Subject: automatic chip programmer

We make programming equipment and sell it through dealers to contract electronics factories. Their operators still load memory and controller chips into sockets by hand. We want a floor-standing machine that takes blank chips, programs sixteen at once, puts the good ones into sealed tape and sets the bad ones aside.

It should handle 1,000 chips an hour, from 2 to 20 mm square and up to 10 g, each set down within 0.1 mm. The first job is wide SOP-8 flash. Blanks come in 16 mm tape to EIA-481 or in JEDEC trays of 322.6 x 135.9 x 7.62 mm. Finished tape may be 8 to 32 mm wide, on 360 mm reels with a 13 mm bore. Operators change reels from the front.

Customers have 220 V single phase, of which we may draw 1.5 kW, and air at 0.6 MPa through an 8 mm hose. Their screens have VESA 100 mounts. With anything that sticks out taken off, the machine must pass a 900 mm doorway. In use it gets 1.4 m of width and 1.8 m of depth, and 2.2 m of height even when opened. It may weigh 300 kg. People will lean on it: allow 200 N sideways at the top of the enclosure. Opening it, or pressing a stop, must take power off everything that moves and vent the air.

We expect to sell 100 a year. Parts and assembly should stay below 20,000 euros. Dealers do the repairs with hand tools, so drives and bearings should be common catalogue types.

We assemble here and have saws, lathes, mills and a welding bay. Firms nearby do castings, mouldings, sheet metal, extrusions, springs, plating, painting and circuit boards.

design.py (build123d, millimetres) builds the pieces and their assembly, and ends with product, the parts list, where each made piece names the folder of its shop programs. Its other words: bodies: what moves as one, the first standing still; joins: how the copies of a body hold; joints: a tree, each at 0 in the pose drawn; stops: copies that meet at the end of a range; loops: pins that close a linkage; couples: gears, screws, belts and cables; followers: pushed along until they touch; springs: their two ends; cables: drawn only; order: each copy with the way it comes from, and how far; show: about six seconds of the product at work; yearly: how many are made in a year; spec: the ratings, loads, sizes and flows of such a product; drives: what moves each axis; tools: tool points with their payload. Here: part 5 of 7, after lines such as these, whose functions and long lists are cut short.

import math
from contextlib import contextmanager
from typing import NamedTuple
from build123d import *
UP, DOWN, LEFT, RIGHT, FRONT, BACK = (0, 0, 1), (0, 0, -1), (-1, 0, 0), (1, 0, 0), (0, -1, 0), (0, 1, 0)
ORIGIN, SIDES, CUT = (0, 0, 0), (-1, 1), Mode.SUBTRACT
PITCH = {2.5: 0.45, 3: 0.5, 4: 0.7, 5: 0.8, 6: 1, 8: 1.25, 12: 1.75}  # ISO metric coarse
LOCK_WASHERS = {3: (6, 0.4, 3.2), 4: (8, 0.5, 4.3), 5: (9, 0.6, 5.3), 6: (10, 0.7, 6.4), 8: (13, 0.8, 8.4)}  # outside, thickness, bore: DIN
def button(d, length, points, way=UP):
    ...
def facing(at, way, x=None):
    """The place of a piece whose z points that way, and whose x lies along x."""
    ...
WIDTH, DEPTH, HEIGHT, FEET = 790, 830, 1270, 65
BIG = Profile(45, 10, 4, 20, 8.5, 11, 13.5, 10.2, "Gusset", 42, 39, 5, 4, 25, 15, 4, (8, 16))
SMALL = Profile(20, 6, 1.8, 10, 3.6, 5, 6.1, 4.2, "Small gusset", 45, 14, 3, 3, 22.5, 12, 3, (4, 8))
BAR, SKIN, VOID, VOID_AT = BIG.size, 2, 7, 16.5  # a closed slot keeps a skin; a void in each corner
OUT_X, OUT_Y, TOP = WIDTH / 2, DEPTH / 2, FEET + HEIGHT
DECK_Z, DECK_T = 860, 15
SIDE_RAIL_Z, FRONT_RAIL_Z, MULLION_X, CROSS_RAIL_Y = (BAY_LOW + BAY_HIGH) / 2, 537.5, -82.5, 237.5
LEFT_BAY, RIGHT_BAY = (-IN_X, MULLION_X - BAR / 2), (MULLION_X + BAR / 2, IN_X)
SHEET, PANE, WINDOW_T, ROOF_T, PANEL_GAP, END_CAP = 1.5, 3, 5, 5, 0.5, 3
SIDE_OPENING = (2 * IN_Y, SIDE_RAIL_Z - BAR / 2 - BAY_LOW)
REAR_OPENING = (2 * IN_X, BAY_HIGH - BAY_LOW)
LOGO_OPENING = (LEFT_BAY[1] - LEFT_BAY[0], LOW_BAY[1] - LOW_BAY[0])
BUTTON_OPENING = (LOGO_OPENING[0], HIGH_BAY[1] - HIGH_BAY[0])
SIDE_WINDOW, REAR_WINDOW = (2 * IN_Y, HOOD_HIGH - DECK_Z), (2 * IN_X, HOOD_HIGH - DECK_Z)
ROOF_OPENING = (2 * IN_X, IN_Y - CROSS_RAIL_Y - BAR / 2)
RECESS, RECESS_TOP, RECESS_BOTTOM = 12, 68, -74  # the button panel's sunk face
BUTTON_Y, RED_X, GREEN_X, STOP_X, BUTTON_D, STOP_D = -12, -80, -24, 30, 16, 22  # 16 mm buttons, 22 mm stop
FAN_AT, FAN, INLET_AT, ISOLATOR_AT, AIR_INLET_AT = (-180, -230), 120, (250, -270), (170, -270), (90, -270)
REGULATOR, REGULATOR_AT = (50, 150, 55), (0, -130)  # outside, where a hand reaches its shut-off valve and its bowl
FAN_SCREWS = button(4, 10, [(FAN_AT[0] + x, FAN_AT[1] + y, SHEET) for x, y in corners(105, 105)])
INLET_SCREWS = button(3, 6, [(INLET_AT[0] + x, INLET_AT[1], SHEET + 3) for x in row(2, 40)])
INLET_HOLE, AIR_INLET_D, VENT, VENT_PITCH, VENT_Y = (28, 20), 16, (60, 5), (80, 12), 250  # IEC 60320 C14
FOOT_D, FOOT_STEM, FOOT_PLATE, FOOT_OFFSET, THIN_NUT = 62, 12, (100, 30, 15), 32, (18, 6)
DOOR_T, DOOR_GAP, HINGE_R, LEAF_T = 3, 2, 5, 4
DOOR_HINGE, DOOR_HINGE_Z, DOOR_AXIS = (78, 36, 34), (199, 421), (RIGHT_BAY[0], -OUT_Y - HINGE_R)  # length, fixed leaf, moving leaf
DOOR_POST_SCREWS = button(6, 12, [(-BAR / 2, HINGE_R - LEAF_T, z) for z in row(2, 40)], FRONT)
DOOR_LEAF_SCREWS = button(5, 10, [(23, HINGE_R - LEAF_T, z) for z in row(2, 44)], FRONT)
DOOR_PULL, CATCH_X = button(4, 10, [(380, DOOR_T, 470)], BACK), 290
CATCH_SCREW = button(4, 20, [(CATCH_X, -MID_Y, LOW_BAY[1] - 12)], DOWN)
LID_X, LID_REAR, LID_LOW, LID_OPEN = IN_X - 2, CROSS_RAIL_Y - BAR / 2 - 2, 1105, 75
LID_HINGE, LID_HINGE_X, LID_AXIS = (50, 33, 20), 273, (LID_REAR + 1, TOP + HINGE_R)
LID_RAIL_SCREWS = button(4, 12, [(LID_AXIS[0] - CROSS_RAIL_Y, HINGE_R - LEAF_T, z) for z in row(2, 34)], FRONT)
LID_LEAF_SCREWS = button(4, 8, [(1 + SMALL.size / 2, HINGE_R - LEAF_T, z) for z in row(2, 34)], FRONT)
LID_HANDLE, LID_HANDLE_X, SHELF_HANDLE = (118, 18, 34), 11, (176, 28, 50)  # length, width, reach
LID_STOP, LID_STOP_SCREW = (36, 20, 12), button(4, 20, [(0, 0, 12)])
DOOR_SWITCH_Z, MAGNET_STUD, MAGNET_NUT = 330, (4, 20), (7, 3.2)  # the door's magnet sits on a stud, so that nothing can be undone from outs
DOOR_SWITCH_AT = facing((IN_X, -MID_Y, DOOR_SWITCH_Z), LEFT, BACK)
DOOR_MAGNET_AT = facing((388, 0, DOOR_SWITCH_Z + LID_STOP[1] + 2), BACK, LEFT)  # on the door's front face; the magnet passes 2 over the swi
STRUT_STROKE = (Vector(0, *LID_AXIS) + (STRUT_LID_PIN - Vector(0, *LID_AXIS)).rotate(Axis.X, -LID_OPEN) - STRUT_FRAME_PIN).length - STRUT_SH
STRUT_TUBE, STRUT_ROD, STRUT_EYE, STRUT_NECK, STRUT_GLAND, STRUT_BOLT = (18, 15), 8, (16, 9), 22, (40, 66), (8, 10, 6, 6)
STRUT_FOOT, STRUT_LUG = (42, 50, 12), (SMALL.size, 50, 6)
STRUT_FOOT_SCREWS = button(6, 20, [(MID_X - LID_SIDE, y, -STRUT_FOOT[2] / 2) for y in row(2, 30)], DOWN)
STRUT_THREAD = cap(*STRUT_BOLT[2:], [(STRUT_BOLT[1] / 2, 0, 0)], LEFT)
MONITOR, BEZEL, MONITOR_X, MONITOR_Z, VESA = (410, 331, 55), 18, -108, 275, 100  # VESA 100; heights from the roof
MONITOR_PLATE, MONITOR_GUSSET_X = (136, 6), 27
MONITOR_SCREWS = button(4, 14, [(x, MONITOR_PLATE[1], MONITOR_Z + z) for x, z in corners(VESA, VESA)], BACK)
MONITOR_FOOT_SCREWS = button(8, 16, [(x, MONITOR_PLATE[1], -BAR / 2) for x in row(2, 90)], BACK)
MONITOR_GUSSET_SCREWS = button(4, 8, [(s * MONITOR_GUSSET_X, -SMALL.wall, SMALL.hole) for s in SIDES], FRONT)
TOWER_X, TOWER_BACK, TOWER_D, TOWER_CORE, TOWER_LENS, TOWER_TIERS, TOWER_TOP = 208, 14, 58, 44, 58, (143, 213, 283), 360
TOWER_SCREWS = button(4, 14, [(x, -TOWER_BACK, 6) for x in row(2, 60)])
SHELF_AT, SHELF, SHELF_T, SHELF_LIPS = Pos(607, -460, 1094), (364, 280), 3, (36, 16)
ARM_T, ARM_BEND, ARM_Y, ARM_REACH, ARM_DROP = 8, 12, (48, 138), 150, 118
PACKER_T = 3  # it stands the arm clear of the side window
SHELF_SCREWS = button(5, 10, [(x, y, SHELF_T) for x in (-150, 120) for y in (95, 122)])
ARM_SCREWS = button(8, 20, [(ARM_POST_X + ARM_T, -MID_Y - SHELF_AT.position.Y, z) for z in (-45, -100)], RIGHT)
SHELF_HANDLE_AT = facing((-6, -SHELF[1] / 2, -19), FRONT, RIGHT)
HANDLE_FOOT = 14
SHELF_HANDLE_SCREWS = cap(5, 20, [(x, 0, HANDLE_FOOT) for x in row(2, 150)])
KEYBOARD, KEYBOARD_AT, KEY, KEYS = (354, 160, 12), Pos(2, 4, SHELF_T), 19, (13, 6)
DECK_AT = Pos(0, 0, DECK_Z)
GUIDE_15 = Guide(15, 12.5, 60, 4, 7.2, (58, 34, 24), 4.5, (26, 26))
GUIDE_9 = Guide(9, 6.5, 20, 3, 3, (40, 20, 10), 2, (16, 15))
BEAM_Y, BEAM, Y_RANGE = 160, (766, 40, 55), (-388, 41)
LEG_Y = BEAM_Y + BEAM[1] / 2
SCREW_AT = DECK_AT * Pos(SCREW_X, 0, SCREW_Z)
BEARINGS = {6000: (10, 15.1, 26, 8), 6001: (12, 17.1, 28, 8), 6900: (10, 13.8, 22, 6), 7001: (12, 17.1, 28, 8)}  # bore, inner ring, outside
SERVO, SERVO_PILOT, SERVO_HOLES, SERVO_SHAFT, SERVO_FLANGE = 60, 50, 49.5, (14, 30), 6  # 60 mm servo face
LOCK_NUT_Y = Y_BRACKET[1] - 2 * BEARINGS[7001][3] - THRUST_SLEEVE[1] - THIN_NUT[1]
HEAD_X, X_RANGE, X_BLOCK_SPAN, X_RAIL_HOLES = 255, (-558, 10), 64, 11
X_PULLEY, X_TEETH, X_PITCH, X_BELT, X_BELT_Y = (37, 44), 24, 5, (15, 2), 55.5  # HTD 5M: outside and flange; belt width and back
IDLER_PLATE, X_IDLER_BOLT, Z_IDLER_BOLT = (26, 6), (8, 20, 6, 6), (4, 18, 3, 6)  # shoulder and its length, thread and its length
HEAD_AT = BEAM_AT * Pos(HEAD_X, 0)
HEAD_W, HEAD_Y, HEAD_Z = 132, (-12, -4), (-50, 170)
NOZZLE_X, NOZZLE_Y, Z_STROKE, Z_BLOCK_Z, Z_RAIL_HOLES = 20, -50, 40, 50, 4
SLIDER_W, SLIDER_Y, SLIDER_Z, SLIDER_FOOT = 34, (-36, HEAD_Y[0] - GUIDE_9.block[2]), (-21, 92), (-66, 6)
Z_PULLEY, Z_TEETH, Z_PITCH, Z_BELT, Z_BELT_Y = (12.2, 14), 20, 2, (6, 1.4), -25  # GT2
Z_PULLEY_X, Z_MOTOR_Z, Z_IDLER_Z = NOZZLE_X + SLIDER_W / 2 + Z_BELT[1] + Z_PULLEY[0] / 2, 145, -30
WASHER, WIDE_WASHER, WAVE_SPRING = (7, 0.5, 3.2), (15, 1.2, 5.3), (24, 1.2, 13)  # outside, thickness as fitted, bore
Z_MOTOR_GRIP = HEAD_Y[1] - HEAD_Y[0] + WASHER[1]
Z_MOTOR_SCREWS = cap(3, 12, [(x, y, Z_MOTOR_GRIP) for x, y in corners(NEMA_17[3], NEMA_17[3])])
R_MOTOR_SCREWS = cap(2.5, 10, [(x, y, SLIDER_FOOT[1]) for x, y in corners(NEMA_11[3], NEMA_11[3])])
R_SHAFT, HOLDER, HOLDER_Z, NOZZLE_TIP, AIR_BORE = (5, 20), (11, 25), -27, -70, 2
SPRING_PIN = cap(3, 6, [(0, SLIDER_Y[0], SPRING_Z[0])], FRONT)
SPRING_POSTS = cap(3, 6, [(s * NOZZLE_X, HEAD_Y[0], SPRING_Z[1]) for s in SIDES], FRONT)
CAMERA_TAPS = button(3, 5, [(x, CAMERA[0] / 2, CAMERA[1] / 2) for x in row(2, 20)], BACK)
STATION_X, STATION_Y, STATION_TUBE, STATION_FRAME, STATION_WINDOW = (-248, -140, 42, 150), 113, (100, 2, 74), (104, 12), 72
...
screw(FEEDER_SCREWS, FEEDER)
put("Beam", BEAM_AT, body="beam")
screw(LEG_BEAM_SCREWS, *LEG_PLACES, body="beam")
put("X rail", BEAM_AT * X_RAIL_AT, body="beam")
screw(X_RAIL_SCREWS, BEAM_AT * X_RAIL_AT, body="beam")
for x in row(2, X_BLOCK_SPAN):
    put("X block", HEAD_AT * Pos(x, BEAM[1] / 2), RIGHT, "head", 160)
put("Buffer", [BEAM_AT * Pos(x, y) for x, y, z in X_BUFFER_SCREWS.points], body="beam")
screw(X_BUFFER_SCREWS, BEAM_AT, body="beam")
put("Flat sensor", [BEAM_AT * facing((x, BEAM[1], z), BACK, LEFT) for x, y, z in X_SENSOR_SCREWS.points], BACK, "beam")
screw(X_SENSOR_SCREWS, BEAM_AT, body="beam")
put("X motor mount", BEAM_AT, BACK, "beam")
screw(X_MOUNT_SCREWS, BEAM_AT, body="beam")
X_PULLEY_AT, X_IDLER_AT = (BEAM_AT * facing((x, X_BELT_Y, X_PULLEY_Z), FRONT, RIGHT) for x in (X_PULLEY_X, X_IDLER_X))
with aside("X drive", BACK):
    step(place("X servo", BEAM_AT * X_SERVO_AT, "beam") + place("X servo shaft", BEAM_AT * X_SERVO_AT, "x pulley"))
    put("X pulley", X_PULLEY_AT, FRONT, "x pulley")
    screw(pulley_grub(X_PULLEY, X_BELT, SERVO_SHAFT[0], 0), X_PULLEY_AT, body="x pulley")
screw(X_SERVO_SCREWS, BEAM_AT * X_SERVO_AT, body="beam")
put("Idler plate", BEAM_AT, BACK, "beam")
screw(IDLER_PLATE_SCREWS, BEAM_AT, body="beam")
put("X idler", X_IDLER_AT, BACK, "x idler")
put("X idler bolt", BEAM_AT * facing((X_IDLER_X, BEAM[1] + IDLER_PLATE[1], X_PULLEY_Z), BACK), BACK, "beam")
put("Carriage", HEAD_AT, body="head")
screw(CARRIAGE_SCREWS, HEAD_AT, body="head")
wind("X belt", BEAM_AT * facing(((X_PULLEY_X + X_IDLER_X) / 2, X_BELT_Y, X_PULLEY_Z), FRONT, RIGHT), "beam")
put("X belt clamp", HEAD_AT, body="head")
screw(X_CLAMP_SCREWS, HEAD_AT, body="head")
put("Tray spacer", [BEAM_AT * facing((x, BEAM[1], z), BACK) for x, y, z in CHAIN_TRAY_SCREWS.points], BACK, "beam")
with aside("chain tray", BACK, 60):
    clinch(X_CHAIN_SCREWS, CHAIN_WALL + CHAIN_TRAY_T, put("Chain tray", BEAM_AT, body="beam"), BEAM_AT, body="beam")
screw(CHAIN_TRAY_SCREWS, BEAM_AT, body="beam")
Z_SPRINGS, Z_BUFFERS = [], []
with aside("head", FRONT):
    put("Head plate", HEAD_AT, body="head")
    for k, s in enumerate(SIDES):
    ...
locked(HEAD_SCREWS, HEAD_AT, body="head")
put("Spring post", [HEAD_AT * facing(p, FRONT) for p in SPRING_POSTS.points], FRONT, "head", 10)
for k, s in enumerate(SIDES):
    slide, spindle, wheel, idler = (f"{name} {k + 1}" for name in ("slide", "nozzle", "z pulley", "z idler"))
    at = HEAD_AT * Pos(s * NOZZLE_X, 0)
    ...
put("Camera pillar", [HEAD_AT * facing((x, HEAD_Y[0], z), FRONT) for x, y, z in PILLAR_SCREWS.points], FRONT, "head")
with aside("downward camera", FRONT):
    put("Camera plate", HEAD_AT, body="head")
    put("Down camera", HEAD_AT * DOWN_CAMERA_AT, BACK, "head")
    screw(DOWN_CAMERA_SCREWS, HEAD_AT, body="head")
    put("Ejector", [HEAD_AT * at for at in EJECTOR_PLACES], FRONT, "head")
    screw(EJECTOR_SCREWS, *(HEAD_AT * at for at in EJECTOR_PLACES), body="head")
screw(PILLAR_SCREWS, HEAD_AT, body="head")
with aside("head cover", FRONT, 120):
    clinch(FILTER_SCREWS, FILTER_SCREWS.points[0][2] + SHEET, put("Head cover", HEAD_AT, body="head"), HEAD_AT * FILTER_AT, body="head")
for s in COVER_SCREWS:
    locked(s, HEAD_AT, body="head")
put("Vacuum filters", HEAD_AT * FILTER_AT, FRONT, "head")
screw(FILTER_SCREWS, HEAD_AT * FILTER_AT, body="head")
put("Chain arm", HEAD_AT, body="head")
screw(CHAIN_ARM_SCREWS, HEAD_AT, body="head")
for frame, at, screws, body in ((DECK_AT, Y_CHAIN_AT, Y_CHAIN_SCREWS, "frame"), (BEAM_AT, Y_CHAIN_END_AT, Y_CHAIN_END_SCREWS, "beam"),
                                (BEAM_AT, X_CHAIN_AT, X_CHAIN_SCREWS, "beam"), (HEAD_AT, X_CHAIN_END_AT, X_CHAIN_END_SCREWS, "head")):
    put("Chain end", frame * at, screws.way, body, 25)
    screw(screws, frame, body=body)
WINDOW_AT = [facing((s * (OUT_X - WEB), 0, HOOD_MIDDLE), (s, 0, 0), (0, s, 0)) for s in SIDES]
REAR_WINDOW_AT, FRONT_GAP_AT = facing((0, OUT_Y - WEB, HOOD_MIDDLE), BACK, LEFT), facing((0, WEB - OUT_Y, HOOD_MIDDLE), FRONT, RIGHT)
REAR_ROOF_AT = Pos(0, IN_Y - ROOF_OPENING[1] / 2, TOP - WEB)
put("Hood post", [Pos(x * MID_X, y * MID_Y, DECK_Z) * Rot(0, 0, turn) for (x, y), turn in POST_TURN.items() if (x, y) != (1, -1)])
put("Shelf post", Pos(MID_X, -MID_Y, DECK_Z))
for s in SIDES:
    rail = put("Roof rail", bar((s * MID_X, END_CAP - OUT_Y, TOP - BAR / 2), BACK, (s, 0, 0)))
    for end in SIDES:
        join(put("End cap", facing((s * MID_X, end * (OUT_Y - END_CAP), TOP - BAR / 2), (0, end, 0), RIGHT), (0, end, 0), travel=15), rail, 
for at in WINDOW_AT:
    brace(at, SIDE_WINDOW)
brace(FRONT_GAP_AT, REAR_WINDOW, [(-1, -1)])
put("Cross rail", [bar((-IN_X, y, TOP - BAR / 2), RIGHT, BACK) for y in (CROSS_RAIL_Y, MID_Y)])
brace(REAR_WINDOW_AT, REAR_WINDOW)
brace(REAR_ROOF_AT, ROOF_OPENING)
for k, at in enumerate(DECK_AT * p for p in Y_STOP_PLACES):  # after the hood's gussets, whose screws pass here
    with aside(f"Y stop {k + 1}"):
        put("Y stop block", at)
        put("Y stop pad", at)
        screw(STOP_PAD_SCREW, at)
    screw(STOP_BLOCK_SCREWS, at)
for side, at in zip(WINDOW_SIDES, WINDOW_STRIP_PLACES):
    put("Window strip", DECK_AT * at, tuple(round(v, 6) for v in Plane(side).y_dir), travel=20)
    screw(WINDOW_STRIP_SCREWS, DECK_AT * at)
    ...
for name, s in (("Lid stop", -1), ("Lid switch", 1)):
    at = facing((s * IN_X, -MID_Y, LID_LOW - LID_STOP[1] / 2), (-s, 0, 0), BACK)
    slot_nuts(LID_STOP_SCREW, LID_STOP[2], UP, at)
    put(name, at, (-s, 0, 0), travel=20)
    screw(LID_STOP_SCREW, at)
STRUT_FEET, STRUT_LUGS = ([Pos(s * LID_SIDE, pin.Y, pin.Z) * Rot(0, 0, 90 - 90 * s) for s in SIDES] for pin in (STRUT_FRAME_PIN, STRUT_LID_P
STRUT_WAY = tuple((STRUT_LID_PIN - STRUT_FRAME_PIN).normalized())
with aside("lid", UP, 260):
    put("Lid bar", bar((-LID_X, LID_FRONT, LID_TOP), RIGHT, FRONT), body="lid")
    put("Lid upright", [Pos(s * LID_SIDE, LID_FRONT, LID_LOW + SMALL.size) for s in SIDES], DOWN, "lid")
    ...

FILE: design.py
for at in (facing((s * LID_HINGE_X, *LID_AXIS), RIGHT, FRONT) for s in SIDES):
    slot_nuts(LID_RAIL_SCREWS, LEAF_T, RIGHT, at)
    slot_nuts(LID_LEAF_SCREWS, LEAF_T, RIGHT, at, profile=SMALL, body="lid")
    step(place("Lid hinge", at) + place("Lid hinge leaf", at, "lid"))
    screw(LID_RAIL_SCREWS, at)
    screw(LID_LEAF_SCREWS, at, body="lid")
for k, (s, foot, lug) in enumerate(zip(SIDES, STRUT_FEET, STRUT_LUGS), 1):
    slot_nuts(STRUT_FOOT_SCREWS, STRUT_FOOT[2], BACK, foot)
    put("Strut foot", foot, DOWN, travel=20)
    screw(STRUT_FOOT_SCREWS, foot)
    at = facing(foot.position, STRUT_WAY, RIGHT)
    step(place("Gas spring rod", at, f"strut rod {k}") + place("Gas spring", at, f"strut tube {k}"), DOWN, 30)
    for end, body in ((foot, "frame"), (lug, "lid")):
        put("Strut bolt", end * facing(STRUT_THREAD.points[0], LEFT), body=body, path=[[-25 * s, 0, 0], [0, 0, -30], [130 * s, 0, 0]])

# ---- monitor, signal tower
MONITOR_AT, TOWER_AT = Pos(MONITOR_X, CROSS_RAIL_Y + BAR / 2, TOP), Pos(TOWER_X, CROSS_RAIL_Y + TOWER_BACK, TOP)
MONITOR_BASE_SCREWS = button(4, 12, [(s * MONITOR_GUSSET_X, -SMALL.hole, SMALL.wall) for s in SIDES])
slot_nuts(MONITOR_FOOT_SCREWS, MONITOR_PLATE[1], RIGHT, MONITOR_AT)
slot_nuts(MONITOR_BASE_SCREWS, SMALL.wall, RIGHT, MONITOR_AT)
put("Monitor plate", MONITOR_AT)
screw(MONITOR_FOOT_SCREWS, MONITOR_AT)
put("Small gusset", [MONITOR_AT * facing((s * MONITOR_GUSSET_X, 0, 0), UP, FRONT) for s in SIDES])
screw(MONITOR_BASE_SCREWS, MONITOR_AT)
screw(MONITOR_GUSSET_SCREWS, MONITOR_AT)
glaze("Rear roof", REAR_ROOF_AT, ROOF_OPENING, PANE)
step(place("Monitor", MONITOR_AT) + place("Screen", MONITOR_AT), FRONT)
screw(MONITOR_SCREWS, MONITOR_AT)
slot_nuts(TOWER_SCREWS, 6, RIGHT, TOWER_AT)
step(place("Signal tower", TOWER_AT) + [place(f"{colour} lens", TOWER_AT * Pos(0, 0, z))[0] for colour, z in zip(("Green", "Amber", "Red"), TOWER_TIERS)])
screw(TOWER_SCREWS, TOWER_AT)

# ---- panels, with their switches and sockets
for at in SIDE_AT:
    clad("Side panel", at, SIDE_OPENING, SHEET, fasten=locked)
for name, at in zip(("Side window", "Dark side window"), WINDOW_AT):
    glaze(name, at, SIDE_WINDOW, WINDOW_T)
glaze("Rear window", REAR_WINDOW_AT, REAR_WINDOW, WINDOW_T)
clad("Lower panel", LOGO_AT, LOGO_OPENING, SHEET, fasten=locked)
with aside("button panel", FRONT):
    put("Button panel", BUTTONS_AT)
    for x, body, head, nut in ((RED_X, "Push button", "Red button", "Button nut"), (GREEN_X, "Push button", "Green button", "Button nut"), (STOP_X, "Stop switch", "Mushroom", "Switch nut")):
        at = BUTTONS_AT * Pos(x, BUTTON_Y, SHEET - RECESS)
        step(place(body, at) + place(head, at), FRONT)
        put(nut, at * Pos(0, 0, -SHEET - 4), BACK)
locked(panel_screws(BUTTON_OPENING, SHEET), BUTTONS_AT)
with aside("rear panel", BACK):
    sheet = put("Rear panel", REAR_AT)
    clinch(INLET_SCREWS, INLET_SCREWS.points[0][2], sheet, REAR_AT)
    REGULATOR_PLACE = REAR_AT * Pos(*REGULATOR_AT, SHEET)
    clinch(unit_screws(REGULATOR), EAR_T + SHEET, sheet, REGULATOR_PLACE)
    put("Filter regulator", REGULATOR_PLACE, BACK)
    screw(unit_screws(REGULATOR), REGULATOR_PLACE)
    REAR_LUG = earth(REAR_AT * REAR_EARTH, SHEET, sheet)
    put("Fan", REAR_AT * Pos(*FAN_AT), FRONT)
    screw(FAN_SCREWS, REAR_AT)
    put("Mains inlet", REAR_AT * Pos(*INLET_AT, SHEET), BACK)
    screw(INLET_SCREWS, REAR_AT)
    step(place("Isolator", REAR_AT * Pos(*ISOLATOR_AT, SHEET)) + place("Isolator knob", REAR_AT * Pos(*ISOLATOR_AT, SHEET)), BACK)
    put("Switch nut", REAR_AT * Pos(*ISOLATOR_AT, -4), FRONT)
    put("Air inlet", REAR_AT * Pos(*AIR_INLET_AT, SHEET), BACK)
    put("Button nut", REAR_AT * Pos(*AIR_INLET_AT, -4), FRONT)
locked(panel_screws(REAR_OPENING, SHEET), REAR_AT)
slot_nuts(CATCH_SCREW, 12, RIGHT)
put("Door catch", Location(), DOWN, travel=20)
screw(CATCH_SCREW)
slot_nuts(LID_STOP_SCREW, LID_STOP[2], UP, DOOR_SWITCH_AT)
put("Door switch", DOOR_SWITCH_AT, LEFT, travel=20)
screw(LID_STOP_SCREW, DOOR_SWITCH_AT)
DOOR_AT, DOOR_HINGES = Pos(RIGHT_BAY[0], -OUT_Y), [Pos(*DOOR_AXIS, z) for z in DOOR_HINGE_Z]
slot_nuts(DOOR_POST_SCREWS, LEAF_T, UP, *DOOR_HINGES)
with aside("door", FRONT, 20):
    sheet = put("Door", DOOR_AT, body="door")
    clinch(DOOR_LEAF_SCREWS, LEAF_T + DOOR_T, sheet, *DOOR_HINGES, body="door")
    DOOR_LUG = earth(DOOR_AT * DOOR_EARTH, DOOR_T, sheet, "door")
    join(put("Magnet stud", DOOR_AT * DOOR_MAGNET_AT, FRONT, "door", MAGNET_STUD[1] + 2), sheet, "press")
    for name, z in (("Door magnet", 0), ("Lock washer M4", LID_STOP[2]), ("Magnet nut", LID_STOP[2] + LOCK_WASHERS[4][1])):
        put(name, DOOR_AT * DOOR_MAGNET_AT * Pos(0, 0, DOOR_T + z), BACK, "door", MAGNET_STUD[1] + 2)
    put("Door knob", DOOR_AT * facing((DOOR_PULL.points[0][0], 0, DOOR_PULL.points[0][2]), FRONT), FRONT, "door")
    screw(DOOR_PULL, DOOR_AT, body="door")
    for at in DOOR_HINGES:
        step(place("Door hinge", at) + place("Door hinge leaf", at, "door"), FRONT)
    screw(DOOR_LEAF_SCREWS, *DOOR_HINGES, body="door")
screw(DOOR_POST_SCREWS, *DOOR_HINGES)
slot_nuts(ARM_SCREWS, ARM_T + PACKER_T, UP, SHELF_AT)
put("Shelf packer", SHELF_AT, RIGHT)
put("Shelf arm", SHELF_AT, RIGHT)
screw(ARM_SCREWS, SHELF_AT)
with aside("shelf"):
    clinch(SHELF_HANDLE_SCREWS, HANDLE_FOOT + SHELF_T, put("Shelf", SHELF_AT), SHELF_AT * SHELF_HANDLE_AT)
locked(SHELF_SCREWS, SHELF_AT)
put("Shelf handle", SHELF_AT * SHELF_HANDLE_AT, FRONT)
screw(SHELF_HANDLE_SCREWS, SHELF_AT * SHELF_HANDLE_AT, beyond=SHELF_HANDLE[2])
join(put("Keyboard", SHELF_AT * KEYBOARD_AT), "Shelf-1", "rests")


# ---- reels and the tray
def collar(name, at, come, body="frame", flat=0):
    """A collar with its thumb screw, which bears on the spindle or on its flat."""
    put(name, at, come, body, 250)
    put("Thumb screw", at * facing((0, SPINDLE_D / 2 - flat + THUMB_SCREW[1], COLLAR[1] / 2), BACK), tuple(round(v, 4) for v in Plane(at).y_dir), body, 20)


def drag(axis, x, side):
    """A light wave spring on the face at x and a collar set against it: the reel drags with 0.08 N m, and keeps its tape taut."""
    spring = put("Wave spring", on_axis(axis, x + min(side, 0) * WAVE_SPRING[1]), (side, 0, 0), travel=250)
    collar("Collar", on_axis(axis, x + side * WAVE_SPRING[1] + min(side, 0) * COLLAR[1]), (side, 0, 0))
    return spring[0]


def reel(name, axis, x, come, body, turn, pack):
    spool = put(name, on_axis(axis, x, turn), come, body, 250)
    join(wind(pack, on_axis(axis, x + (REEL[1] - TAPE_W) / 2), body), spool, "linked")


reel("Take-up reel", TAKE_UP, TAKE_UP_X, RIGHT, "take-up", REEL_TURNS["take-up"], "Sealed tape")
collar("Drive collar", on_axis(TAKE_UP, TAKE_UP_X + REEL[1] + COLLAR[1], REEL_TURNS["take-up"]) * Rot(180, 0, 0), RIGHT, "take-up", SPINDLE_FLAT)
reel("Black reel", SUPPLY, CARRIER_X, RIGHT, "carrier", REEL_TURNS["carrier"], "Wound tape")
CARRIER_DRAG = drag(SUPPLY, CARRIER_X + REEL[1], 1)
collar("Collar", on_axis(SUPPLY, SUPPLY_X + REEL[1]), LEFT)
reel("Supply reel", SUPPLY, SUPPLY_X, LEFT, "supply", REEL_TURNS["supply"], "Wound tape")
put("Clear disc", on_axis(SUPPLY, SUPPLY_X - REEL_DISC[1]), LEFT, "supply", 250)
SUPPLY_DRAG = drag(SUPPLY, SUPPLY_X - REEL_DISC[1], -1)
put("Reel disc", on_axis(WASTE, WASTE_X + REEL[1], REEL_TURNS["waste"]), LEFT, "waste", 100)
reel("Black reel", WASTE, WASTE_X, LEFT, "waste", REEL_TURNS["waste"], "Wound tape")
put("Reel disc", on_axis(WASTE, WASTE_X - REEL_DISC[1], REEL_TURNS["waste"]), LEFT, "waste", 100)
collar("Drive collar", on_axis(WASTE, WASTE_X - REEL_DISC[1] - COLLAR[1], REEL_TURNS["waste"]), LEFT, "waste", SPINDLE_FLAT)
with aside("film reel", RIGHT, 250):
    put("Film hub", on_axis(FILM), body="film")
    put("Film flange", on_axis(FILM, FILM_X - FILM_FLANGE_T), LEFT, "film")
    screw(FILM_SCREWS, on_axis(FILM), body="film")
FILM_CLAMP_X = FILM_X + FILM_ROLL[2] + FILM_FLANGE_T
step(place("Film core", on_axis(FILM, FILM_X), "film") + place("Cover film", on_axis(FILM, FILM_X), "film"), RIGHT, 100)
with aside("film clamp", RIGHT, 250):
    put("Film clamp", on_axis(FILM, FILM_CLAMP_X), body="film")
    put("Film flange", on_axis(FILM, FILM_X + FILM_ROLL[2]), LEFT, "film")
    screw(FILM_CLAMP_SCREWS, on_axis(FILM, FILM_CLAMP_X), body="film")
FILM_DRAG = drag(FILM, FILM_CLAMP_X + sum(FILM_CLAMP[1:]), 1)

join(put("Chip tray", STAND * Pos(0, 0, TRAY_PLATE_Z + TRAY_PLATE[2]), UP, travel=10), "Tray plate-1", "rests")


# ================================================================ the product
ALLOY, EXTRUDED, BENT_ALLOY, ACETAL = "aluminium 6061-T6", "aluminium 6063-T6", "aluminium 5052-H32", "acetal (POM)"
STEEL, PANEL_STEEL, GALVANISED = "mild steel S235", "steel DC01", "galvanised steel DX51D"
BRIGHT, GREY, BLACK_ALLOY, ZINC, STAINLESS = "aluminium", "dark grey anodised aluminium", "#1d1d20 anodised aluminium", "zinc steel", "stainless steel"
BLUE, BLACK_PAINT, BLACK, ORANGE, SMOKED, DARK = "#3a63e6 paint", "black paint", "black plastic", "#ff7a26 rubber", "smoked clear", "#191a24 plastic"


def made(folder, material, finish, **more):
    return {"folder": folder, "material": material, "finish": finish, **more}


def bought(what, finish, grams, **more):
    return {"bought": what, "finish": finish, "grams": grams, **more}


def thread(d, start, end, pitch=None, male=False):
    return {"male": male, "d": d, "pitch": pitch or PITCH[d], "from": [0, 0, start], "to": [0, 0, end]}


def tapped(*sets):
    return [{"male": False, "d": s.d, "pitch": PITCH[s.d], "from": list(p), "to": list(q)} for s in sets for p, q in zip(s.points, sunk(s, s.length + 1).points)]


def pulley_thread(size, belt, bore, hub):
    s = pulley_grub(size, belt, bore, hub)
    z = s.points[0][2]
    return {"male": False, "d": s.d, "pitch": PITCH[s.d], "from": [0, bore / 2, z], "to": [0, size[bool(hub)] / 2, z]}


def point(frame, *p):
    return [round(v, 3) for v in (frame * Pos(*p or ORIGIN)).position]


def slide_joint(name, on, moves, at, axis, travel, **more):
    return {"name": name, "type": "slide", "on": on, "moves": moves, "at": at, "axis": axis, "range": travel, **more}


def hinge(name, on, moves, at, axis, **more):
    return {"name": name, "type": "hinge", "on": on, "moves": moves, "at": at, "axis": axis, **more}


def drive(joint, by, rated, peak, speed):
    return {"joint": joint, "by": by, "rated": rated, "peak": peak, "speed": speed}


STANDARD = {"Cap": "ISO4762", "Button": "ISO7380", "Set": "ISO4026"}
PIECES = {
    **{name: {"bought": f"{STANDARD[name.split()[0]]} {name.split()[2]}"} for name in PLACES if name.split()[0] in STANDARD and " screw M" in name},
    "Cabinet post": made("cabinet_post", EXTRUDED, BRIGHT),
    "Width rail": made("width_rail", EXTRUDED, BRIGHT),
    "Depth rail": made("depth_rail", EXTRUDED, BRIGHT),
    "Short rail": made("short_rail", EXTRUDED, BRIGHT),
    "Door rail": made("door_rail", EXTRUDED, BRIGHT),
    "Mullion": made("mullion", EXTRUDED, BRIGHT),
    "Shelf post": made("shelf_post", EXTRUDED, BRIGHT),
    "Lid bar": made("lid_bar", EXTRUDED, BRIGHT),
    "Lid side": made("lid_side", EXTRUDED, BRIGHT),
    "Lid upright": made("lid_upright", EXTRUDED, BRIGHT),
    "Hood post": made("hood_post", EXTRUDED, GREY),
    "Roof rail": made("roof_rail", EXTRUDED, GREY),
    "Cross rail": made("cross_rail", EXTRUDED, GREY),
    "Deck": made("deck", STEEL, "nickel"),
    "Floor pan": made("floor_pan", GALVANISED, ZINC),
    "Foot plate": made("foot_plate", STEEL, ZINC),
    "Side panel": made("side_panel", PANEL_STEEL, BLUE),
    "Lower panel": made("lower_panel", PANEL_STEEL, BLUE),
    "Tape panel": made("tape_panel", PANEL_STEEL, BLUE),
    "Rear panel": made("rear_panel", PANEL_STEEL, BLUE),
    "Button panel": made("button_panel", PANEL_STEEL, BLUE),
    "Door": made("door", PANEL_STEEL, BLUE),
    "Side window": made("side_window", "acrylic", SMOKED),
    "Roof pane": made("roof_pane", "acrylic", SMOKED),
    "Front pane": made("front_pane", "acrylic", SMOKED),
    "Rear window": made("rear_window", "acrylic", DARK),
    "Rear roof": made("rear_roof", "acrylic", DARK),
    "Dark side window": made("side_window", "acrylic", DARK),
    "Monitor plate": made("monitor_plate", ALLOY, BRIGHT),
    "Shelf": made("shelf", BENT_ALLOY, BRIGHT),
    "Shelf arm": made("shelf_arm", STEEL, BLACK_PAINT),
    "Electrical plate": made("electrical_plate", GALVANISED, ZINC),
    "Y motor bracket": made("y_motor_bracket", ALLOY, BRIGHT),
    "Bearing cap": made("bearing_cap", ALLOY, BRIGHT),
    "Tail block": made("tail_block", ALLOY, BRIGHT),
    "Y stop block": made("y_stop_block", ALLOY, BRIGHT),
    "Leg": made("leg", ALLOY, BRIGHT),
    "Leg foot": made("leg_foot", ALLOY, BRIGHT),
    "Nut bracket": made("nut_bracket", ALLOY, BRIGHT),
    "Beam": made("beam", ALLOY, BRIGHT),
    "Idler plate": made("idler_plate", ALLOY, BRIGHT),
    "Tray spacer": made("tray_spacer", ALLOY, BRIGHT),
    "Chain arm": made("chain_arm", ALLOY, BRIGHT),
    "Station tube": made("station_tube", ALLOY, BRIGHT),
    "Press plate": made("press_plate", ALLOY, BRIGHT),
    "Tray base": made("tray_base", ALLOY, BRIGHT),
    "Tray plate": made("tray_plate", ALLOY, BRIGHT),
    "Camera tube": made("camera_tube", ALLOY, BRIGHT),
    "Camera spacer": made("camera_spacer", ALLOY, BRIGHT),
    "Light plate": made("light_plate", ALLOY, BRIGHT),
    "Taper base": made("taper_base", ALLOY, BRIGHT),
    "Fixed rail": made("fixed_rail", ALLOY, BRIGHT),
    "Moving rail": made("moving_rail", ALLOY, BRIGHT),
    "Track bar": made("track_bar", ALLOY, BRIGHT),
    "Width knob": made("width_knob", ALLOY, BRIGHT),
    "Sprocket hub": made("sprocket_hub", ALLOY, BRIGHT),
    "Sealer column": made("sealer_column", ALLOY, BRIGHT),
    "Crosshead": made("crosshead", ALLOY, BRIGHT),
    "Reel bracket": made("reel_bracket", ALLOY, BRIGHT),
    "Film post": made("film_post", ALLOY, BRIGHT),
    "Film arm": made("film_arm", ALLOY, BRIGHT),
    "Bearing housing": made("bearing_housing", ALLOY, BRIGHT),
    "Slider": made("slider", ALLOY, BRIGHT),
    "Z belt clamp": made("z_belt_clamp", ALLOY, BRIGHT),
    "X belt clamp": made("x_belt_clamp", ALLOY, BRIGHT),
    "Camera pillar": made("camera_pillar", ALLOY, BRIGHT),
    "Camera plate": made("camera_plate", ALLOY, BRIGHT),
    "Bin post": made("bin_post", ALLOY, BRIGHT),
    "Strut foot": made("strut_foot", ALLOY, BLACK_ALLOY),
    "Shelf packer": made("shelf_packer", ALLOY, BRIGHT),
    "Strut lug": made("strut_lug", ALLOY, BLACK_ALLOY),
    "Window strip": made("window_strip", ALLOY, BLACK_ALLOY),
    "Y guard": made("y_guard", BENT_ALLOY, BRIGHT),
    "Heat shield": made("heat_shield", BENT_ALLOY, BRIGHT),
    "Thrust sleeve": made("thrust_sleeve", "stainless steel 303", STAINLESS),
    "Tray pin": made("tray_pin", "stainless steel 303", STAINLESS),
    "Seal rod": made("seal_rod", "stainless steel 303", STAINLESS),
    "Track cover": made("track_cover", "stainless steel 304", STAINLESS),
    "Edge strip": made("edge_strip", "stainless steel 304", STAINLESS),
    "Seal anvil": made("seal_anvil", "stainless steel 304", STAINLESS),
    "Sprocket keeper": made("sprocket_keeper", "stainless steel 304", STAINLESS),
    "Film bar": made("film_bar", "brass C360", "brass"),
    "Film bar collar": made("film_bar_collar", "brass C360", "brass"),
    "Spent tape bar": made("spent_tape_bar", ALLOY, BRIGHT),
    "Tape roller": made("tape_roller", ACETAL, BLACK),
    "Roller hanger": made("roller_hanger", STEEL, ZINC),
    "Tape chute": made("tape_chute", GALVANISED, ZINC),
    "Spindle boss": made("spindle_boss", ALLOY, BLACK_ALLOY),
    "Reel disc": made("reel_disc", ALLOY, GREY),
    "Spindle knob": made("spindle_knob", ALLOY, BRIGHT, threads=[thread(8, 0, SPINDLE_KNOB[1])]),
    "Index motor mount": made("index_motor_mount", ALLOY, BRIGHT),
    "X motor mount": made("x_motor_mount", ALLOY, BLACK_ALLOY),
    "Carriage": made("carriage", ALLOY, BLACK_ALLOY),
    "Head plate": made("head_plate", ALLOY, BLACK_ALLOY),
    "Station frame": made("station_frame", ALLOY, BLACK_ALLOY),
    "Index pulley": made("index_pulley", ALLOY, BLACK_ALLOY),
    "Reel pulley": made("reel_pulley", ACETAL, BLACK),
    "Waste pulley": made("waste_pulley", ALLOY, BLACK_ALLOY),
    "Spindle block": made("spindle_block", ALLOY, BLACK_ALLOY),
    "Collar": made("collar", ALLOY, BLACK_ALLOY),
    "Drive collar": made("drive_collar", ALLOY, BLACK_ALLOY),
    "Tray post": made("tray_post", ALLOY, BLACK_ALLOY),
    "Black press plate": made("press_plate", ALLOY, BLACK_ALLOY),
    "Chain tray": made("chain_tray", BENT_ALLOY, BLACK_ALLOY),
    "Head cover": made("head_cover", BENT_ALLOY, BLACK_ALLOY),
    "Drive cover": made("drive_cover", BENT_ALLOY, BRIGHT),
    "Nozzle": made("nozzle", "stainless steel 303", STAINLESS),
    "Fine nozzle": made("fine_nozzle", "stainless steel 303", STAINLESS),
    "Index shaft": made("index_shaft", "stainless steel 303", STAINLESS),
    "Take-up shaft": made("take_up_shaft", "stainless steel 303", STAINLESS),
    "Waste shaft": made("waste_shaft", "stainless steel 303", STAINLESS),
    "Film spindle": made("film_spindle", "stainless steel 303", STAINLESS, threads=[thread(8, *FILM_THREAD, male=True)]),
    "Sprocket": made("sprocket", "stainless steel 304", STAINLESS),
    "Hot shoe": made("hot_shoe", "steel C45", "nickel"),
    "Insulator": made("insulator", "PTFE", "white plastic"),
    "Supply spindle": made("supply_spindle", "hardened shaft steel", "blackened steel"),
    "Tape guide": made("tape_guide", "brass C360", "brass"),
    "Spent tape guide": made("spent_tape_guide", ALLOY, BLACK_ALLOY),
    "Reject bin": made("reject_bin", ACETAL, "white plastic"),
    "Film hub": made("film_hub", ACETAL, "white plastic"),
    "Film clamp": made("film_clamp", ACETAL, "white plastic"),
    "Film flange": made("film_flange", "acrylic", "clear"),
    "Clear disc": made("clear_disc", "acrylic", "clear"),
    "Lift spring": made("lift_spring", "spring steel", "steel"),
    "Seal spring": made("seal_spring", "spring steel", "steel"),
    "Shoe spring": made("shoe_spring", "stainless spring steel 301", STAINLESS),
    "Programmer board": made("programmer_board", "FR4", "green plastic"),
    "Adapter board": made("adapter_board", "FR4", "green plastic"),
    "IO board": made("io_board", "FR4", "green plastic"),
    "Gusset": bought("die-cast gusset 42 x 42 for slot 10", BRIGHT, 55, threads=tapped(*gusset_taps(BIG))),
    "Small gusset": bought("die-cast gusset 45 x 45 for slot 6", BRIGHT, 20, threads=tapped(*gusset_taps(SMALL))),
    "Slot 10 nut M8": bought("serrated hammer nut M8 for slot 10", ZINC, 6, threads=[thread(8, -0.4, 0.1 - BIG.room_depth)]),
    "Slot 10 nut M6": bought("serrated hammer nut M6 for slot 10", ZINC, 6, threads=[thread(6, -0.4, 0.1 - BIG.room_depth)]),
    "Slot 10 nut M4": bought("serrated hammer nut M4 for slot 10", ZINC, 6, threads=[thread(4, -0.4, 0.1 - BIG.room_depth)]),
    "Slot 6 nut M4": bought("serrated hammer nut M4 for slot 6", ZINC, 0.6, threads=[thread(4, -0.4, 0.1 - SMALL.room_depth)]),
    "End cap": bought("end cap for profile 45 x 45", "#45484c plastic", 7),
    "Foot": bought("levelling foot M12, 62 across", "chrome", 260, threads=[thread(FOOT_STEM, 33, FEET - 1, male=True)]),
    "Foot pad": bought("levelling foot M12, 62 across", "black rubber", 15),
    "Lid hinge": bought("torque hinge 2 N m", BRIGHT, 60),
    "Lid hinge leaf": bought("torque hinge 2 N m", BRIGHT, 40),
    "Gas spring": bought("gas spring 8/18 with eyes, 353 long, stroke 103, 100 N", BLACK_PAINT, 130),
    "Gas spring rod": bought("gas spring 8/18 with eyes, 353 long, stroke 103, 100 N", "blackened steel", 70),
    "Strut bolt": bought("shoulder screw 8 x 10, M6", "blackened steel", 10, threads=[thread(STRUT_BOLT[2], 0, -STRUT_BOLT[3], male=True)]),
    "Window stop": bought("panel stop block for slot 10", BLACK, 13),
    "Door hinge": bought("profile door hinge 78 x 70", BRIGHT, 50),
    "Door hinge leaf": bought("profile door hinge 78 x 70", BRIGHT, 40),
    "Lid handle": bought("bow handle, 100 between holes", BLACK, 30),
    "Shelf handle": bought("bridge handle, 150 between holes", BLACK, 110),
    "Lid stop": bought("door stop block for slot 10", BLACK, 12),
    "Lid switch": bought("coded magnetic safety switch 24 V, two channels", BLACK, 30),
    "Lid magnet": bought("coded magnet", BLACK, 20),
    "Door switch": bought("coded magnetic safety switch 24 V, two channels", BLACK, 30),
    "Door magnet": bought("coded magnet", BLACK, 20),
    "Door catch": bought("magnetic catch 30 N", BLACK, 30),
    "Door knob": bought("knob 22 with an M4 insert", BLACK, 8, threads=[thread(4, 0, DOOR_PULL.length - DOOR_T + 1)]),
    "Push button": bought("lit push button 16 mm, 24 V", BLACK, 15, threads=[thread(BUTTON_D, 0, -12, 1, True)]),
    "Red button": bought("lit push button 16 mm, 24 V", "#f0384a plastic", 2),
    "Green button": bought("lit push button 16 mm, 24 V", "#19e08a plastic", 2),
    "Stop switch": bought("emergency stop 22 mm, two normally closed contacts", "#3a55c8 plastic", 45, threads=[thread(STOP_D, 0, -14, 1, True)]),
    "Mushroom": bought("emergency stop 22 mm, two normally closed contacts", "#fa6e55 plastic", 12),
    "Isolator": bought("mains isolator switch 22 mm, two poles, 250 V 16 A", "yellow plastic", 60, threads=[thread(STOP_D, 0, -14, 1, True)]),
    "Isolator knob": bought("mains isolator switch 22 mm, two poles, 250 V 16 A", "red plastic", 8),
    "Button nut": bought("panel nut M16 x 1", ZINC, 3, threads=[thread(BUTTON_D, 0, 4, 1)]),
    "Switch nut": bought("panel nut M22 x 1", ZINC, 5, threads=[thread(STOP_D, 0, 4, 1)]),
    "Taper socket": bought("round connector, square flange, 24 poles, with plug and cap", "chrome", 70),
    "Dust cap": bought("round connector, square flange, 24 poles, with plug and cap", BLACK, 8),
    "Mains inlet": bought("mains inlet IEC C14, 250 V 10 A", BLACK, 15),
    "Air inlet": bought("bulkhead push-in fitting for 8 mm tube", "nickel", 30, threads=[thread(AIR_INLET_D, 0, -20, 1, True)]),
    "Fan": bought("fan 120 x 25, 24 V 4 W", BLACK, 160, threads=tapped(sunk(FAN_SCREWS, SHEET).at(Pos(*FAN_AT).inverse()))),
    "Monitor": bought("monitor 19 inch, VESA 100, 220 V 20 W", "#55575b plastic", 3400, threads=tapped(sunk(MONITOR_SCREWS, MONITOR_PLATE[1]))),
    "Screen": bought("monitor 19 inch, VESA 100, 220 V 20 W", "#0a8fe8 plastic", 700),
    "Signal tower": bought("signal tower 24 V 5 W, three lamps and buzzer", "#ece6d2 plastic", 420),
    "Green lens": bought("signal tower 24 V 5 W, three lamps and buzzer", "#10bfa0 plastic", 40),
    "Amber lens": bought("signal tower 24 V 5 W, three lamps and buzzer", "#ff9412 plastic", 40),
    "Red lens": bought("signal tower 24 V 5 W, three lamps and buzzer", "#ee2a30 plastic", 40),
    "Keyboard": bought("wireless keyboard with touch pad", "#4b4d53 plastic", 420),
    "Y rail": bought("linear guide size 15, 563 long, two blocks", "steel", 700),
    "Y block": bought("linear guide size 15, 563 long, two blocks", "steel", 150, threads=tapped(block_taps(GUIDE_15))),
    "Y block seal": bought("linear guide size 15, 563 long, two blocks", "#e0407a plastic", 2),
    "X rail": bought("linear guide size 15, 690 long, two blocks", "steel", 860),
    "X block": bought("linear guide size 15, 690 long, two blocks", "steel", 150, threads=tapped(block_taps(GUIDE_15))),
    "Z rail": bought("linear guide size 9, 80 long, one block", "steel", 30),
    "Z block": bought("linear guide size 9, 80 long, one block", "steel", 26, threads=tapped(block_taps(GUIDE_9))),
    "Buffer": bought("urethane stop 16 x 20 on a steel core", BLACK, 9),
    "Y stop pad": bought("urethane bumper pad 36 x 12 x 16, 90 Shore A, on a steel back", BLACK, 13),
    "Small buffer": bought("urethane stop 8 x 7 on a steel core", BLACK, 1),
    "Y sensor": bought("inductive proximity sensor 24 V, 5 mm on all metals, upright", BLACK, 15),
    "Flat sensor": bought("inductive proximity sensor 24 V, 5 mm on all metals, flat", BLACK, 12),
    "Pocket sensor": bought("optical pocket sensor 24 V", "red plastic", 12),
    "Hole sensor": bought("optical index hole sensor 24 V", BLACK, 12),
    "Y servo": bought("AC servo motor 400 W, 220 V, 1.27 N m, 3000 rpm, 17-bit encoder", BLACK_PAINT, 1290),
    "Y servo shaft": bought("AC servo motor 400 W, 220 V, 1.27 N m, 3000 rpm, 17-bit encoder", "steel", 60),
    "X servo": bought("AC servo motor 200 W, 220 V, 0.64 N m, 17-bit encoder, with planetary gearbox 5:1", BLACK_PAINT, 1590),
    "X servo shaft": bought("AC servo motor 200 W, 220 V, 0.64 N m, 17-bit encoder, with planetary gearbox 5:1", "steel", 60),
    "Ball screw": bought("ball screw 16 x 20, 550 long, ends machined", "steel", 795, threads=[thread(BEARINGS[7001][0], LOCK_NUT_Y, LOCK_NUT_Y + THIN_NUT[1] + 1, 1, True)]),
    "Ball nut": bought("ball screw 16 x 20, 550 long, ends machined", "steel", 260),
    "Lock nut": {"bought": "ISO4035 M12x1"},
    "Foot nut": {"bought": "ISO4035 M12"},
    "Earth nut": {"bought": "ISO4032 M5"},
    "Earth stud": {"bought": "STUD M5x10"},
    "Magnet stud": {"bought": "STUD M4x20"},
    "Magnet nut": {"bought": "ISO4032 M4"},
    "Washer": {"bought": "ISO7089 M3"},
    "Clinch nut M3": {"bought": "CLINCH M3"},
    "Clinch nut M4": {"bought": "CLINCH M4"},
    "Clinch nut M5": {"bought": "CLINCH M5"},
    "Wide washer": bought("large washer ISO 7093 5.3", ZINC, 1.4),
    "Spring post": bought("grooved anchor post M3, 35 long", "steel", 6, threads=[thread(3, 0, -SPRING_POSTS.length, male=True)]),
    "Spring pin": bought("grooved anchor post M3, 10 long", "steel", 1.4, threads=[thread(3, 0, -SPRING_PIN.length, male=True)]),
    "Bearing 7001 outer ring": bought("angular contact ball bearing 7001, 12 x 28 x 8, ground for pairing", "steel", 15),
    "Bearing 7001 inner ring": bought("angular contact ball bearing 7001, 12 x 28 x 8, ground for pairing", "steel", 6),
    "Y coupling": bought("clamp coupling 30 x 34, bores 14 and 10", BRIGHT, 50),

    "Index coupling": bought("clamp coupling 25 x 32, bores 10 and 8, with a set screw", BRIGHT, 32, threads=tapped(sunk(COUPLING_GRUB, -1)._replace(length=7.5))),
    "Bearing 6000 outer ring": {"bought": "BEARING 6000"},
    "Bearing 6000 inner ring": {"bought": "BEARING 6000"},
    "Bearing 6001 outer ring": {"bought": "BEARING 6001"},
    "Bearing 6001 inner ring": {"bought": "BEARING 6001"},
    "Bearing 6900 outer ring": {"bought": "BEARING 6900"},
    "Bearing 6900 inner ring": {"bought": "BEARING 6900"},
    "X pulley": bought("timing pulley HTD 5M, 24 teeth, bore 14 with keyway", BRIGHT, 50, threads=[pulley_thread(X_PULLEY, X_BELT, SERVO_SHAFT[0], 0)]),
    "X idler": bought("idler pulley HTD 5M, 24 teeth, on two ball bearings", BRIGHT, 65),
    "X idler bolt": bought("shoulder screw 8 x 20, M6", "blackened steel", 14, threads=[thread(X_IDLER_BOLT[2], 0, -X_IDLER_BOLT[3], male=True)]),
    "X belt": bought("timing belt HTD 5M, 15 wide, 1425 long, steel cord", "#c8c8cc rubber", 85),
    "Z pulley": bought("timing pulley GT2, 20 teeth, bore 5", BRIGHT, 6, threads=[pulley_thread(Z_PULLEY, Z_BELT, R_SHAFT[0], 6)]),
    "Z idler": bought("idler pulley GT2, 20 teeth, on two ball bearings", BRIGHT, 7),
    "Z idler bolt": bought("shoulder screw 4 x 18, M3", "blackened steel", 3, threads=[thread(Z_IDLER_BOLT[2], 0, -Z_IDLER_BOLT[3], male=True)]),
    "Z belt": bought("timing belt GT2, 6 wide, 390 long", "black rubber", 4, material="rubber"),
    "Z motor": bought("closed-loop stepper motor NEMA 17, 24 V 1.7 A, 0.4 N m, with encoder", BLACK_PAINT, 345, threads=tapped(sunk(Z_MOTOR_SCREWS, Z_MOTOR_GRIP))),
    "Z motor shaft": bought("closed-loop stepper motor NEMA 17, 24 V 1.7 A, 0.4 N m, with encoder", "steel", 6.5),
    "R motor": bought("hollow-shaft stepper motor NEMA 11, 24 V 0.7 A, 0.06 N m, with rotary union", BLACK_PAINT, 110, threads=tapped(sunk(R_MOTOR_SCREWS, SLIDER_FOOT[1]))),
    "R motor shaft": bought("hollow-shaft stepper motor NEMA 11, 24 V 0.7 A, 0.06 N m, with rotary union", "steel", 5),
    "Index motor": bought("closed-loop stepper motor NEMA 23, 24 V 4 A, 2 N m, with encoder", BLACK_PAINT, 1150),
    "Index motor shaft": bought("closed-loop stepper motor NEMA 23, 24 V 4 A, 2 N m, with encoder", "steel", 17),
    "Nozzle holder": bought("sprung quick-change nozzle holder, clamp bore 5", "brass", 10),
    "Down camera": bought("USB camera 29 mm with lens and ring light, 5 V 3 W", BLACK, 110, threads=tapped(CAMERA_TAPS)),
    "Up camera": bought("USB camera 29 mm with lens, 5 V 2 W", BLACK, 80, threads=tapped(CAMERA_TAPS)),
    "Ring light": bought("LED ring light 24 V 3 W", BLACK, 50),
    "Ejector": bought("vacuum ejector with two valves and vacuum switch, 24 V 2 W", "#d8d8d2 plastic", 70),
    "Vacuum filters": bought("two in-line vacuum filters on a clip", "#d9b0b0 plastic", 14),
    "Chain end": bought("end link of a drag chain 22 x 34", BLACK, 8),
    "Link socket": bought("socket strip 2 x 20, pitch 2.54, 3 A", BLACK, 3),
    "Link plug": bought("pin header 2 x 20, pitch 2.54, 3 A", BLACK, 2.5),
    "Socket": bought("open-top test socket with sprung lid", BLACK, 9),
    "Socket lid": bought("open-top test socket with sprung lid", BLACK, 3),
    "Press cylinder": bought("guided air cylinder, bore 20, stroke 10, with reed switches and stop screws", BRIGHT, 520, threads=tapped(sunk(PRESS_FOOT_SCREWS, DECK_T))),
    "Press ram": bought("guided air cylinder, bore 20, stroke 10, with reed switches and stop screws", "steel", 300, threads=tapped(sunk(PRESS_SCREWS, PRESS_PLATE[1]))),
    "Seal cylinder": bought("single-acting air cylinder, bore 16, stroke 10", BRIGHT, 130),
    "Seal ram": bought("single-acting air cylinder, bore 16, stroke 10", "steel", 25, threads=tapped(sunk(SEAL_ROD_SCREW, CROSSHEAD_T))),
    "Heater": bought("cartridge heater 6 x 38, 24 V 30 W, with thermocouple and thermal fuse", STAINLESS, 7),
    "Leg dowel": {"bought": "ISO2338 5x20"},
    "Track rod": {"bought": "ISO2338 10x90"},
    "Lower seal bush": bought("sintered bronze bush 6 x 8 x 10", "bronze", 1.5),
    "Upper seal bush": bought("sintered bronze bush 8 x 10 x 6", "bronze", 1.2),
    "Shoe pin": bought("stainless shoulder screw 4 x 10, M3", STAINLESS, 2, threads=[thread(SHOE_PIN[2], 0, -SHOE_PIN[3], male=True)]),
    "Threaded insert": bought("self-tapping insert for plastics M3, 5 x 8", "brass", 0.8, threads=[thread(INSERT[0], 0, INSERT[1], -0.8, True), thread(SHOE_SCREWS.d, INSERT[1], 0)]),
    "Guide bolt": bought("shoulder screw 8 x 45, M6", "blackened steel", 24, threads=[thread(GUIDE_BOLT[2], 0, -GUIDE_BOLT[3], male=True)]),
    "Friction washer": bought("friction washer 20 x 12.2 x 1", "brown plastic", 0.4),
    "Clutch spring": bought("wave spring washer 18 x 12.3, 2.5 mm free, 50 N/mm, 65 N as fitted", STAINLESS, 0.5),
    "Clutch washer": bought("large washer ISO 7093 6.4", "blackened steel", 2.8),
    "Feeder": bought("electric feeder for 16 mm tape, with gear motor, 24 V 12 W", "#b4b4b0 paint", 1300),
    "Feeder cover": bought("electric feeder for 16 mm tape, with gear motor, 24 V 12 W", "#3c3e42 paint", 80),
    "Feeder sprocket": bought("electric feeder for 16 mm tape, with gear motor, 24 V 12 W", "blackened steel", 90),
    "Feeder drum": bought("electric feeder for 16 mm tape, with gear motor, 24 V 12 W", BRIGHT, 10),
    "Feeder idler": bought("electric feeder for 16 mm tape, with gear motor, 24 V 12 W", BRIGHT, 3),
    "Feeder film wheel": bought("electric feeder for 16 mm tape, with gear motor, 24 V 12 W", BRIGHT, 3),
    "Open belt": bought("urethane round belt 4 x 795, fitted 8 per cent stretched", ORANGE, 13),
    "Crossed belt": bought("urethane round belt 4 x 600, fitted 1.5 per cent stretched", ORANGE, 10),
    "Width screw": bought("socket cap screw M8 x 80, full thread", STAINLESS, 33, threads=[thread(WIDTH_SCREW.d, 0, -WIDTH_SCREW.length, male=True)]),
    "Thumb screw": bought("thumb screw M5 x 16", BLACK, 5, threads=[thread(THUMB_SCREW[0], 0, -THUMB_SCREW[1], male=True)]),
    "Take-up reel": bought("tape reel 360 x 16", "#3f5f8a plastic", 330),
    "Supply reel": bought("tape reel 360 x 16", "#0f66b0 plastic", 330),
    "Black reel": bought("tape reel 360 x 16", "#1c1c22 plastic", 330),
    "Wound tape": bought("carrier tape 16 mm, wound", "#111113 plastic", 120, prop=True),
    "Sealed tape": bought("sealed carrier tape 16 mm, wound", "#111113 plastic", 90, prop=True),
    "Cover film": bought("cover film, wound on its core", "#e8e0c0 plastic", 110, prop=True),
    "Film core": bought("cover film, wound on its core", "#4f6a94 plastic", 40, prop=True),
    "Chip tray": bought("JEDEC tray, 8 x 12 pockets", "#3d3e42 plastic", 150, prop=True),
    "Servo drive": bought("servo drive 220 V 400 W, 8 A peak", "#2b2d31 plastic", 900),
    "Stepper drive": bought("stepper drive 24 V 4.2 A", BLACK, 280),
    "Motion controller": bought("motion controller, 8 axes, Ethernet, 24 V 8 W", "#2b2d31 paint", 600),
    "Supply 24 V": bought("power supply 220 V to 24 V 14.6 A, 350 W", ZINC, 950),
    "Supply 12 V": bought("power supply 220 V to 12 V 6 A, 75 W", ZINC, 400),
    "Temperature controller": bought("two-loop temperature controller 24 V, 3 A outputs, set over RS-485", "#2b2d31 plastic", 300),
    "Mains filter": bought("mains filter 250 V 10 A", ZINC, 300),
    "Junction box": bought("junction box with plug-in terminals, 24 V 8 A", BLACK, 45),
    "Valve manifold": bought("manifold of five solenoid valves, 24 V 1 W each, one with a regulator, and a two-way pressure take-off", "#d8d8d2 plastic", 900),
    "Filter regulator": bought("air filter regulator with lockable shut-off valve and gauge", "#d8d8d2 plastic", 600),
    "Dump valve": bought("monitored soft-start dump valve, exhausts when off, 24 V 2 W", "#d8d8d2 plastic", 450),
    "Standoff": bought("spacer M3 x 8, male and female", "brass", 2, threads=[thread(3, 0, -5, male=True), thread(3, STANDOFF[1], STANDOFF[1] - 6)]),
    "Wire duct": bought("slotted wire duct 30 x 40", "grey plastic", 180),
    "DIN rail": bought("top-hat rail 35 x 7.5", ZINC, 130),
    "Breaker": bought("circuit breaker, two poles, 10 A, clip-on", "#d8d8d2 plastic", 220),
    "Contactor": bought("contactor, four poles, 12 A, coil 24 V, clip-on", "#d8d8d2 plastic", 380),
    "Safety relay": bought("safety relay, two channels, three safe contacts and a signal contact, 24 V, clip-on", "yellow plastic", 200),
    "Terminal row": bought("row of 24 terminals 20 A, with 4 A fuses for the 24 V branches, clip-on", "#d8d8d2 plastic", 260),
    "Toothed washer": bought("toothed lock washer DIN 6798 A 5.3", ZINC, 0.3),
    "Lock washer M3": bought("toothed lock washer DIN 6798 A 3.2", ZINC, 0.05),
    "Lock washer M4": bought("toothed lock washer DIN 6798 A 4.3", ZINC, 0.13),
    "Lock washer M5": bought("ribbed lock washer DIN 9250 S 5.3", ZINC, 0.17),
    "Lock washer M6": bought("ribbed lock washer DIN 9250 S 6.4", ZINC, 0.25),
    "Lock washer M8": bought("ribbed lock washer DIN 9250 S 8.4", ZINC, 0.45),
    "Pane sleeve 3": bought("headed steel compression limiter for M4, 6 x 3.3, head 10", "blackened steel", 0.8),
    "Pane sleeve 5": bought("headed steel compression limiter for M4, 6 x 5.3, head 10", "blackened steel", 1),
    "Cable bush": bought("nylon snap-in cable grommet, bore 16", BLACK, 2),
    "Large cable bush": bought("nylon snap-in cable grommet, bore 24", BLACK, 3),
    "Wave spring": bought("light wave spring washer 24 x 13, 3 mm free, 10 N/mm, 18 N as fitted", STAINLESS, 0.5),
    "Industrial PC": bought("industrial PC 220 V 250 W", "#2b2d31 paint", 9000),
    "Earth lug": bought("ring terminal M5", "brass", 1),
}
NOZZLES = list(zip((1, 2), SIDES))
PRESSES = range(1, len(STATION_X) + 1)
SPENT_CORNER = Vector(TAPER_AT.position.X + BRACKET_T - DOOR_AXIS[0], -OUT_Y + SPENT_GUIDE[0] + 18 - DOOR_AXIS[1])
DOOR_OPEN = round(math.degrees(math.asin(HINGE_R / SPENT_CORNER.length) + math.atan2(-SPENT_CORNER.Y, SPENT_CORNER.X)), 1)  # the reel bracket stops it; it opens fully once that is off
JOINTS = [
    slide_joint("y", "frame", "beam", point(DECK_AT, 0, LEG_Y, GUIDE_15.height), BACK, Y_RANGE),
    hinge("y screw", "frame", "y screw", point(SCREW_AT), BACK),
    slide_joint("x", "beam", "head", point(HEAD_AT, 0, BEAM[1] / 2, GUIDE_15.height), RIGHT, X_RANGE),
    hinge("x pulley", "beam", "x pulley", point(X_PULLEY_AT), BACK),
    hinge("x idler", "beam", "x idler", point(X_IDLER_AT), BACK),
    *(joint for k, s in NOZZLES for joint in (
        slide_joint(f"z{k}", "head", f"slide {k}", point(HEAD_AT, s * NOZZLE_X, HEAD_Y[0] - GUIDE_9.height, Z_BLOCK_Z), UP, (-Z_STROKE, 0)),
        hinge(f"r{k}", f"slide {k}", f"nozzle {k}", point(HEAD_AT, s * NOZZLE_X, NOZZLE_Y, SLIDER_Z[0]), UP, range=(-180, 180)),
        hinge(f"z pulley {k}", "head", f"z pulley {k}", point(HEAD_AT, s * Z_PULLEY_X, Z_BELT_Y, Z_MOTOR_Z), BACK),
        hinge(f"z idler {k}", "head", f"z idler {k}", point(HEAD_AT, s * Z_PULLEY_X, Z_BELT_Y, Z_IDLER_Z), BACK))),
    *(slide_joint(f"press {k}", "frame", f"press {k}", point(DECK_AT * at, 0, PRESS_Y, PRESS_BODY[2]), UP, (-PRESS_TRAVEL, 0)) for k, at in zip(PRESSES, STATION_PLACES)),
    *(slide_joint(f"socket {k}", "frame", f"socket lid {k}", point(at, 0, 0, SOCKET_BASE), UP, (-PRESS_STROKE, 0)) for k, at in enumerate(PLACES["Socket"], 1)),
    hinge("feeder", "frame", "feeder sprocket", point(FEEDER_AXIS), LEFT),
    hinge("index", "frame", "index", point(on_axis(INDEX)), RIGHT),
    slide_joint("sealer", "frame", "sealer", point(TAPER, *SEAL_RODS[0], COLUMN_WINDOWS[1][0]), UP, (-SEAL_STROKE, 0)),
    *(slide_joint(f"shoe {k}", "sealer", f"shoe {k}", point(TAPER * at, 0, SHOE_PINS[0], INSULATOR_Z), UP, (0, SHOE_FLOAT)) for k, at in enumerate(SHOE_PLACES, 1)),
    *(hinge(body, "frame", body, point(at), RIGHT) for body, at in ROLLERS),
    hinge("take-up", "frame", "take-up", point(on_axis(TAKE_UP)), RIGHT),
    hinge("waste", "frame", "waste", point(on_axis(WASTE)), RIGHT),
    hinge("supply", "frame", "supply", point(on_axis(SUPPLY, SUPPLY_X)), RIGHT, holds_by=[SUPPLY_DRAG, "Clear disc-1"]),
    hinge("carrier", "frame", "carrier", point(on_axis(SUPPLY, CARRIER_X)), RIGHT, holds_by=[CARRIER_DRAG, "Black reel-1"]),
    hinge("film", "frame", "film", point(on_axis(FILM, FILM_X)), RIGHT, holds_by=[FILM_DRAG, "Film clamp-1"]),
    slide_joint("tape width", "frame", "moving rail", point(TAPER, MOVING_RAIL_X[0], WIDTH_Y, WIDTH_Z), RIGHT, TAPE_RANGE, holds_by=[WIDTH_LOCK_SCREW, "Track rod-1"]),

    hinge("width knob", "frame", "width knob", point(KNOB_AT), RIGHT),
    hinge("lid", "frame", "lid", [0, *LID_AXIS], LEFT, range=(0, LID_OPEN), holds_by=["Lid hinge-1", "Lid hinge leaf-1"]),  # its 19 N m keep it shut; half open, gas springs and hinges hold it, and further up the springs lift it to their stop
    *(joint for k, foot in enumerate(STRUT_FEET, 1) for joint in (
        hinge(f"strut swing {k}", "frame", f"strut rod {k}", point(foot), LEFT),
        slide_joint(f"strut {k}", f"strut rod {k}", f"strut tube {k}", point(foot), STRUT_WAY, (0, round(STRUT_STROKE, 2))))),
    hinge("door", "frame", "door", [*DOOR_AXIS, DOOR_HINGE_Z[0]], DOWN, range=(0, DOOR_OPEN), holds_by="hand"),  # shut, the magnetic catch holds it
]
STOPS = [
    *({"joint": "y", "at": end, "between": ["Leg foot-1", f"Y stop pad-{k}"]} for end, k in zip(Y_RANGE, (1, 2))),
    *({"joint": "x", "at": end, "between": [f"X block-{k}", f"Buffer-{k}"]} for end, k in zip(X_RANGE, (1, 2))),
    *({"joint": f"z{k}", "at": end, "between": [f"Z block-{k}", Z_BUFFERS[2 * k - 2 + i]]} for k, s in NOZZLES for i, end in enumerate((-Z_STROKE, 0))),
    {"joint": "sealer", "at": -SEAL_STROKE, "between": ["Crosshead-1", "Sealer column-1"]},
    *({"joint": f"shoe {k}", "at": end, "between": [piece, f"Insulator-{k}"]} for k in (1, 2) for end, piece in ((0, f"Shoe pin-{2 * k}"), (SHOE_FLOAT, f"Hot shoe-{k}"))),
    *({"joint": "tape width", "at": end, "between": ["Moving rail-1", other]} for end, other in zip(TAPE_RANGE, ("Fixed rail-1", "Track bar-1"))),
    {"joint": "lid", "at": 0, "between": ["Lid bar-2", "Lid stop-1"]},
    {"joint": "lid", "at": LID_OPEN, "between": ["Gas spring-1", "Gas spring rod-1"]},
    {"joint": "door", "at": 0, "between": ["Door-1", "Door catch-1"]},
    {"joint": "door", "at": DOOR_OPEN, "between": ["Door-1", "Reel bracket-1"]},
]
LOOPS = [{"between": [f"strut tube {k}", "lid"], "at": point(lug), "axis": LEFT} for k, lug in enumerate(STRUT_LUGS, 1)]
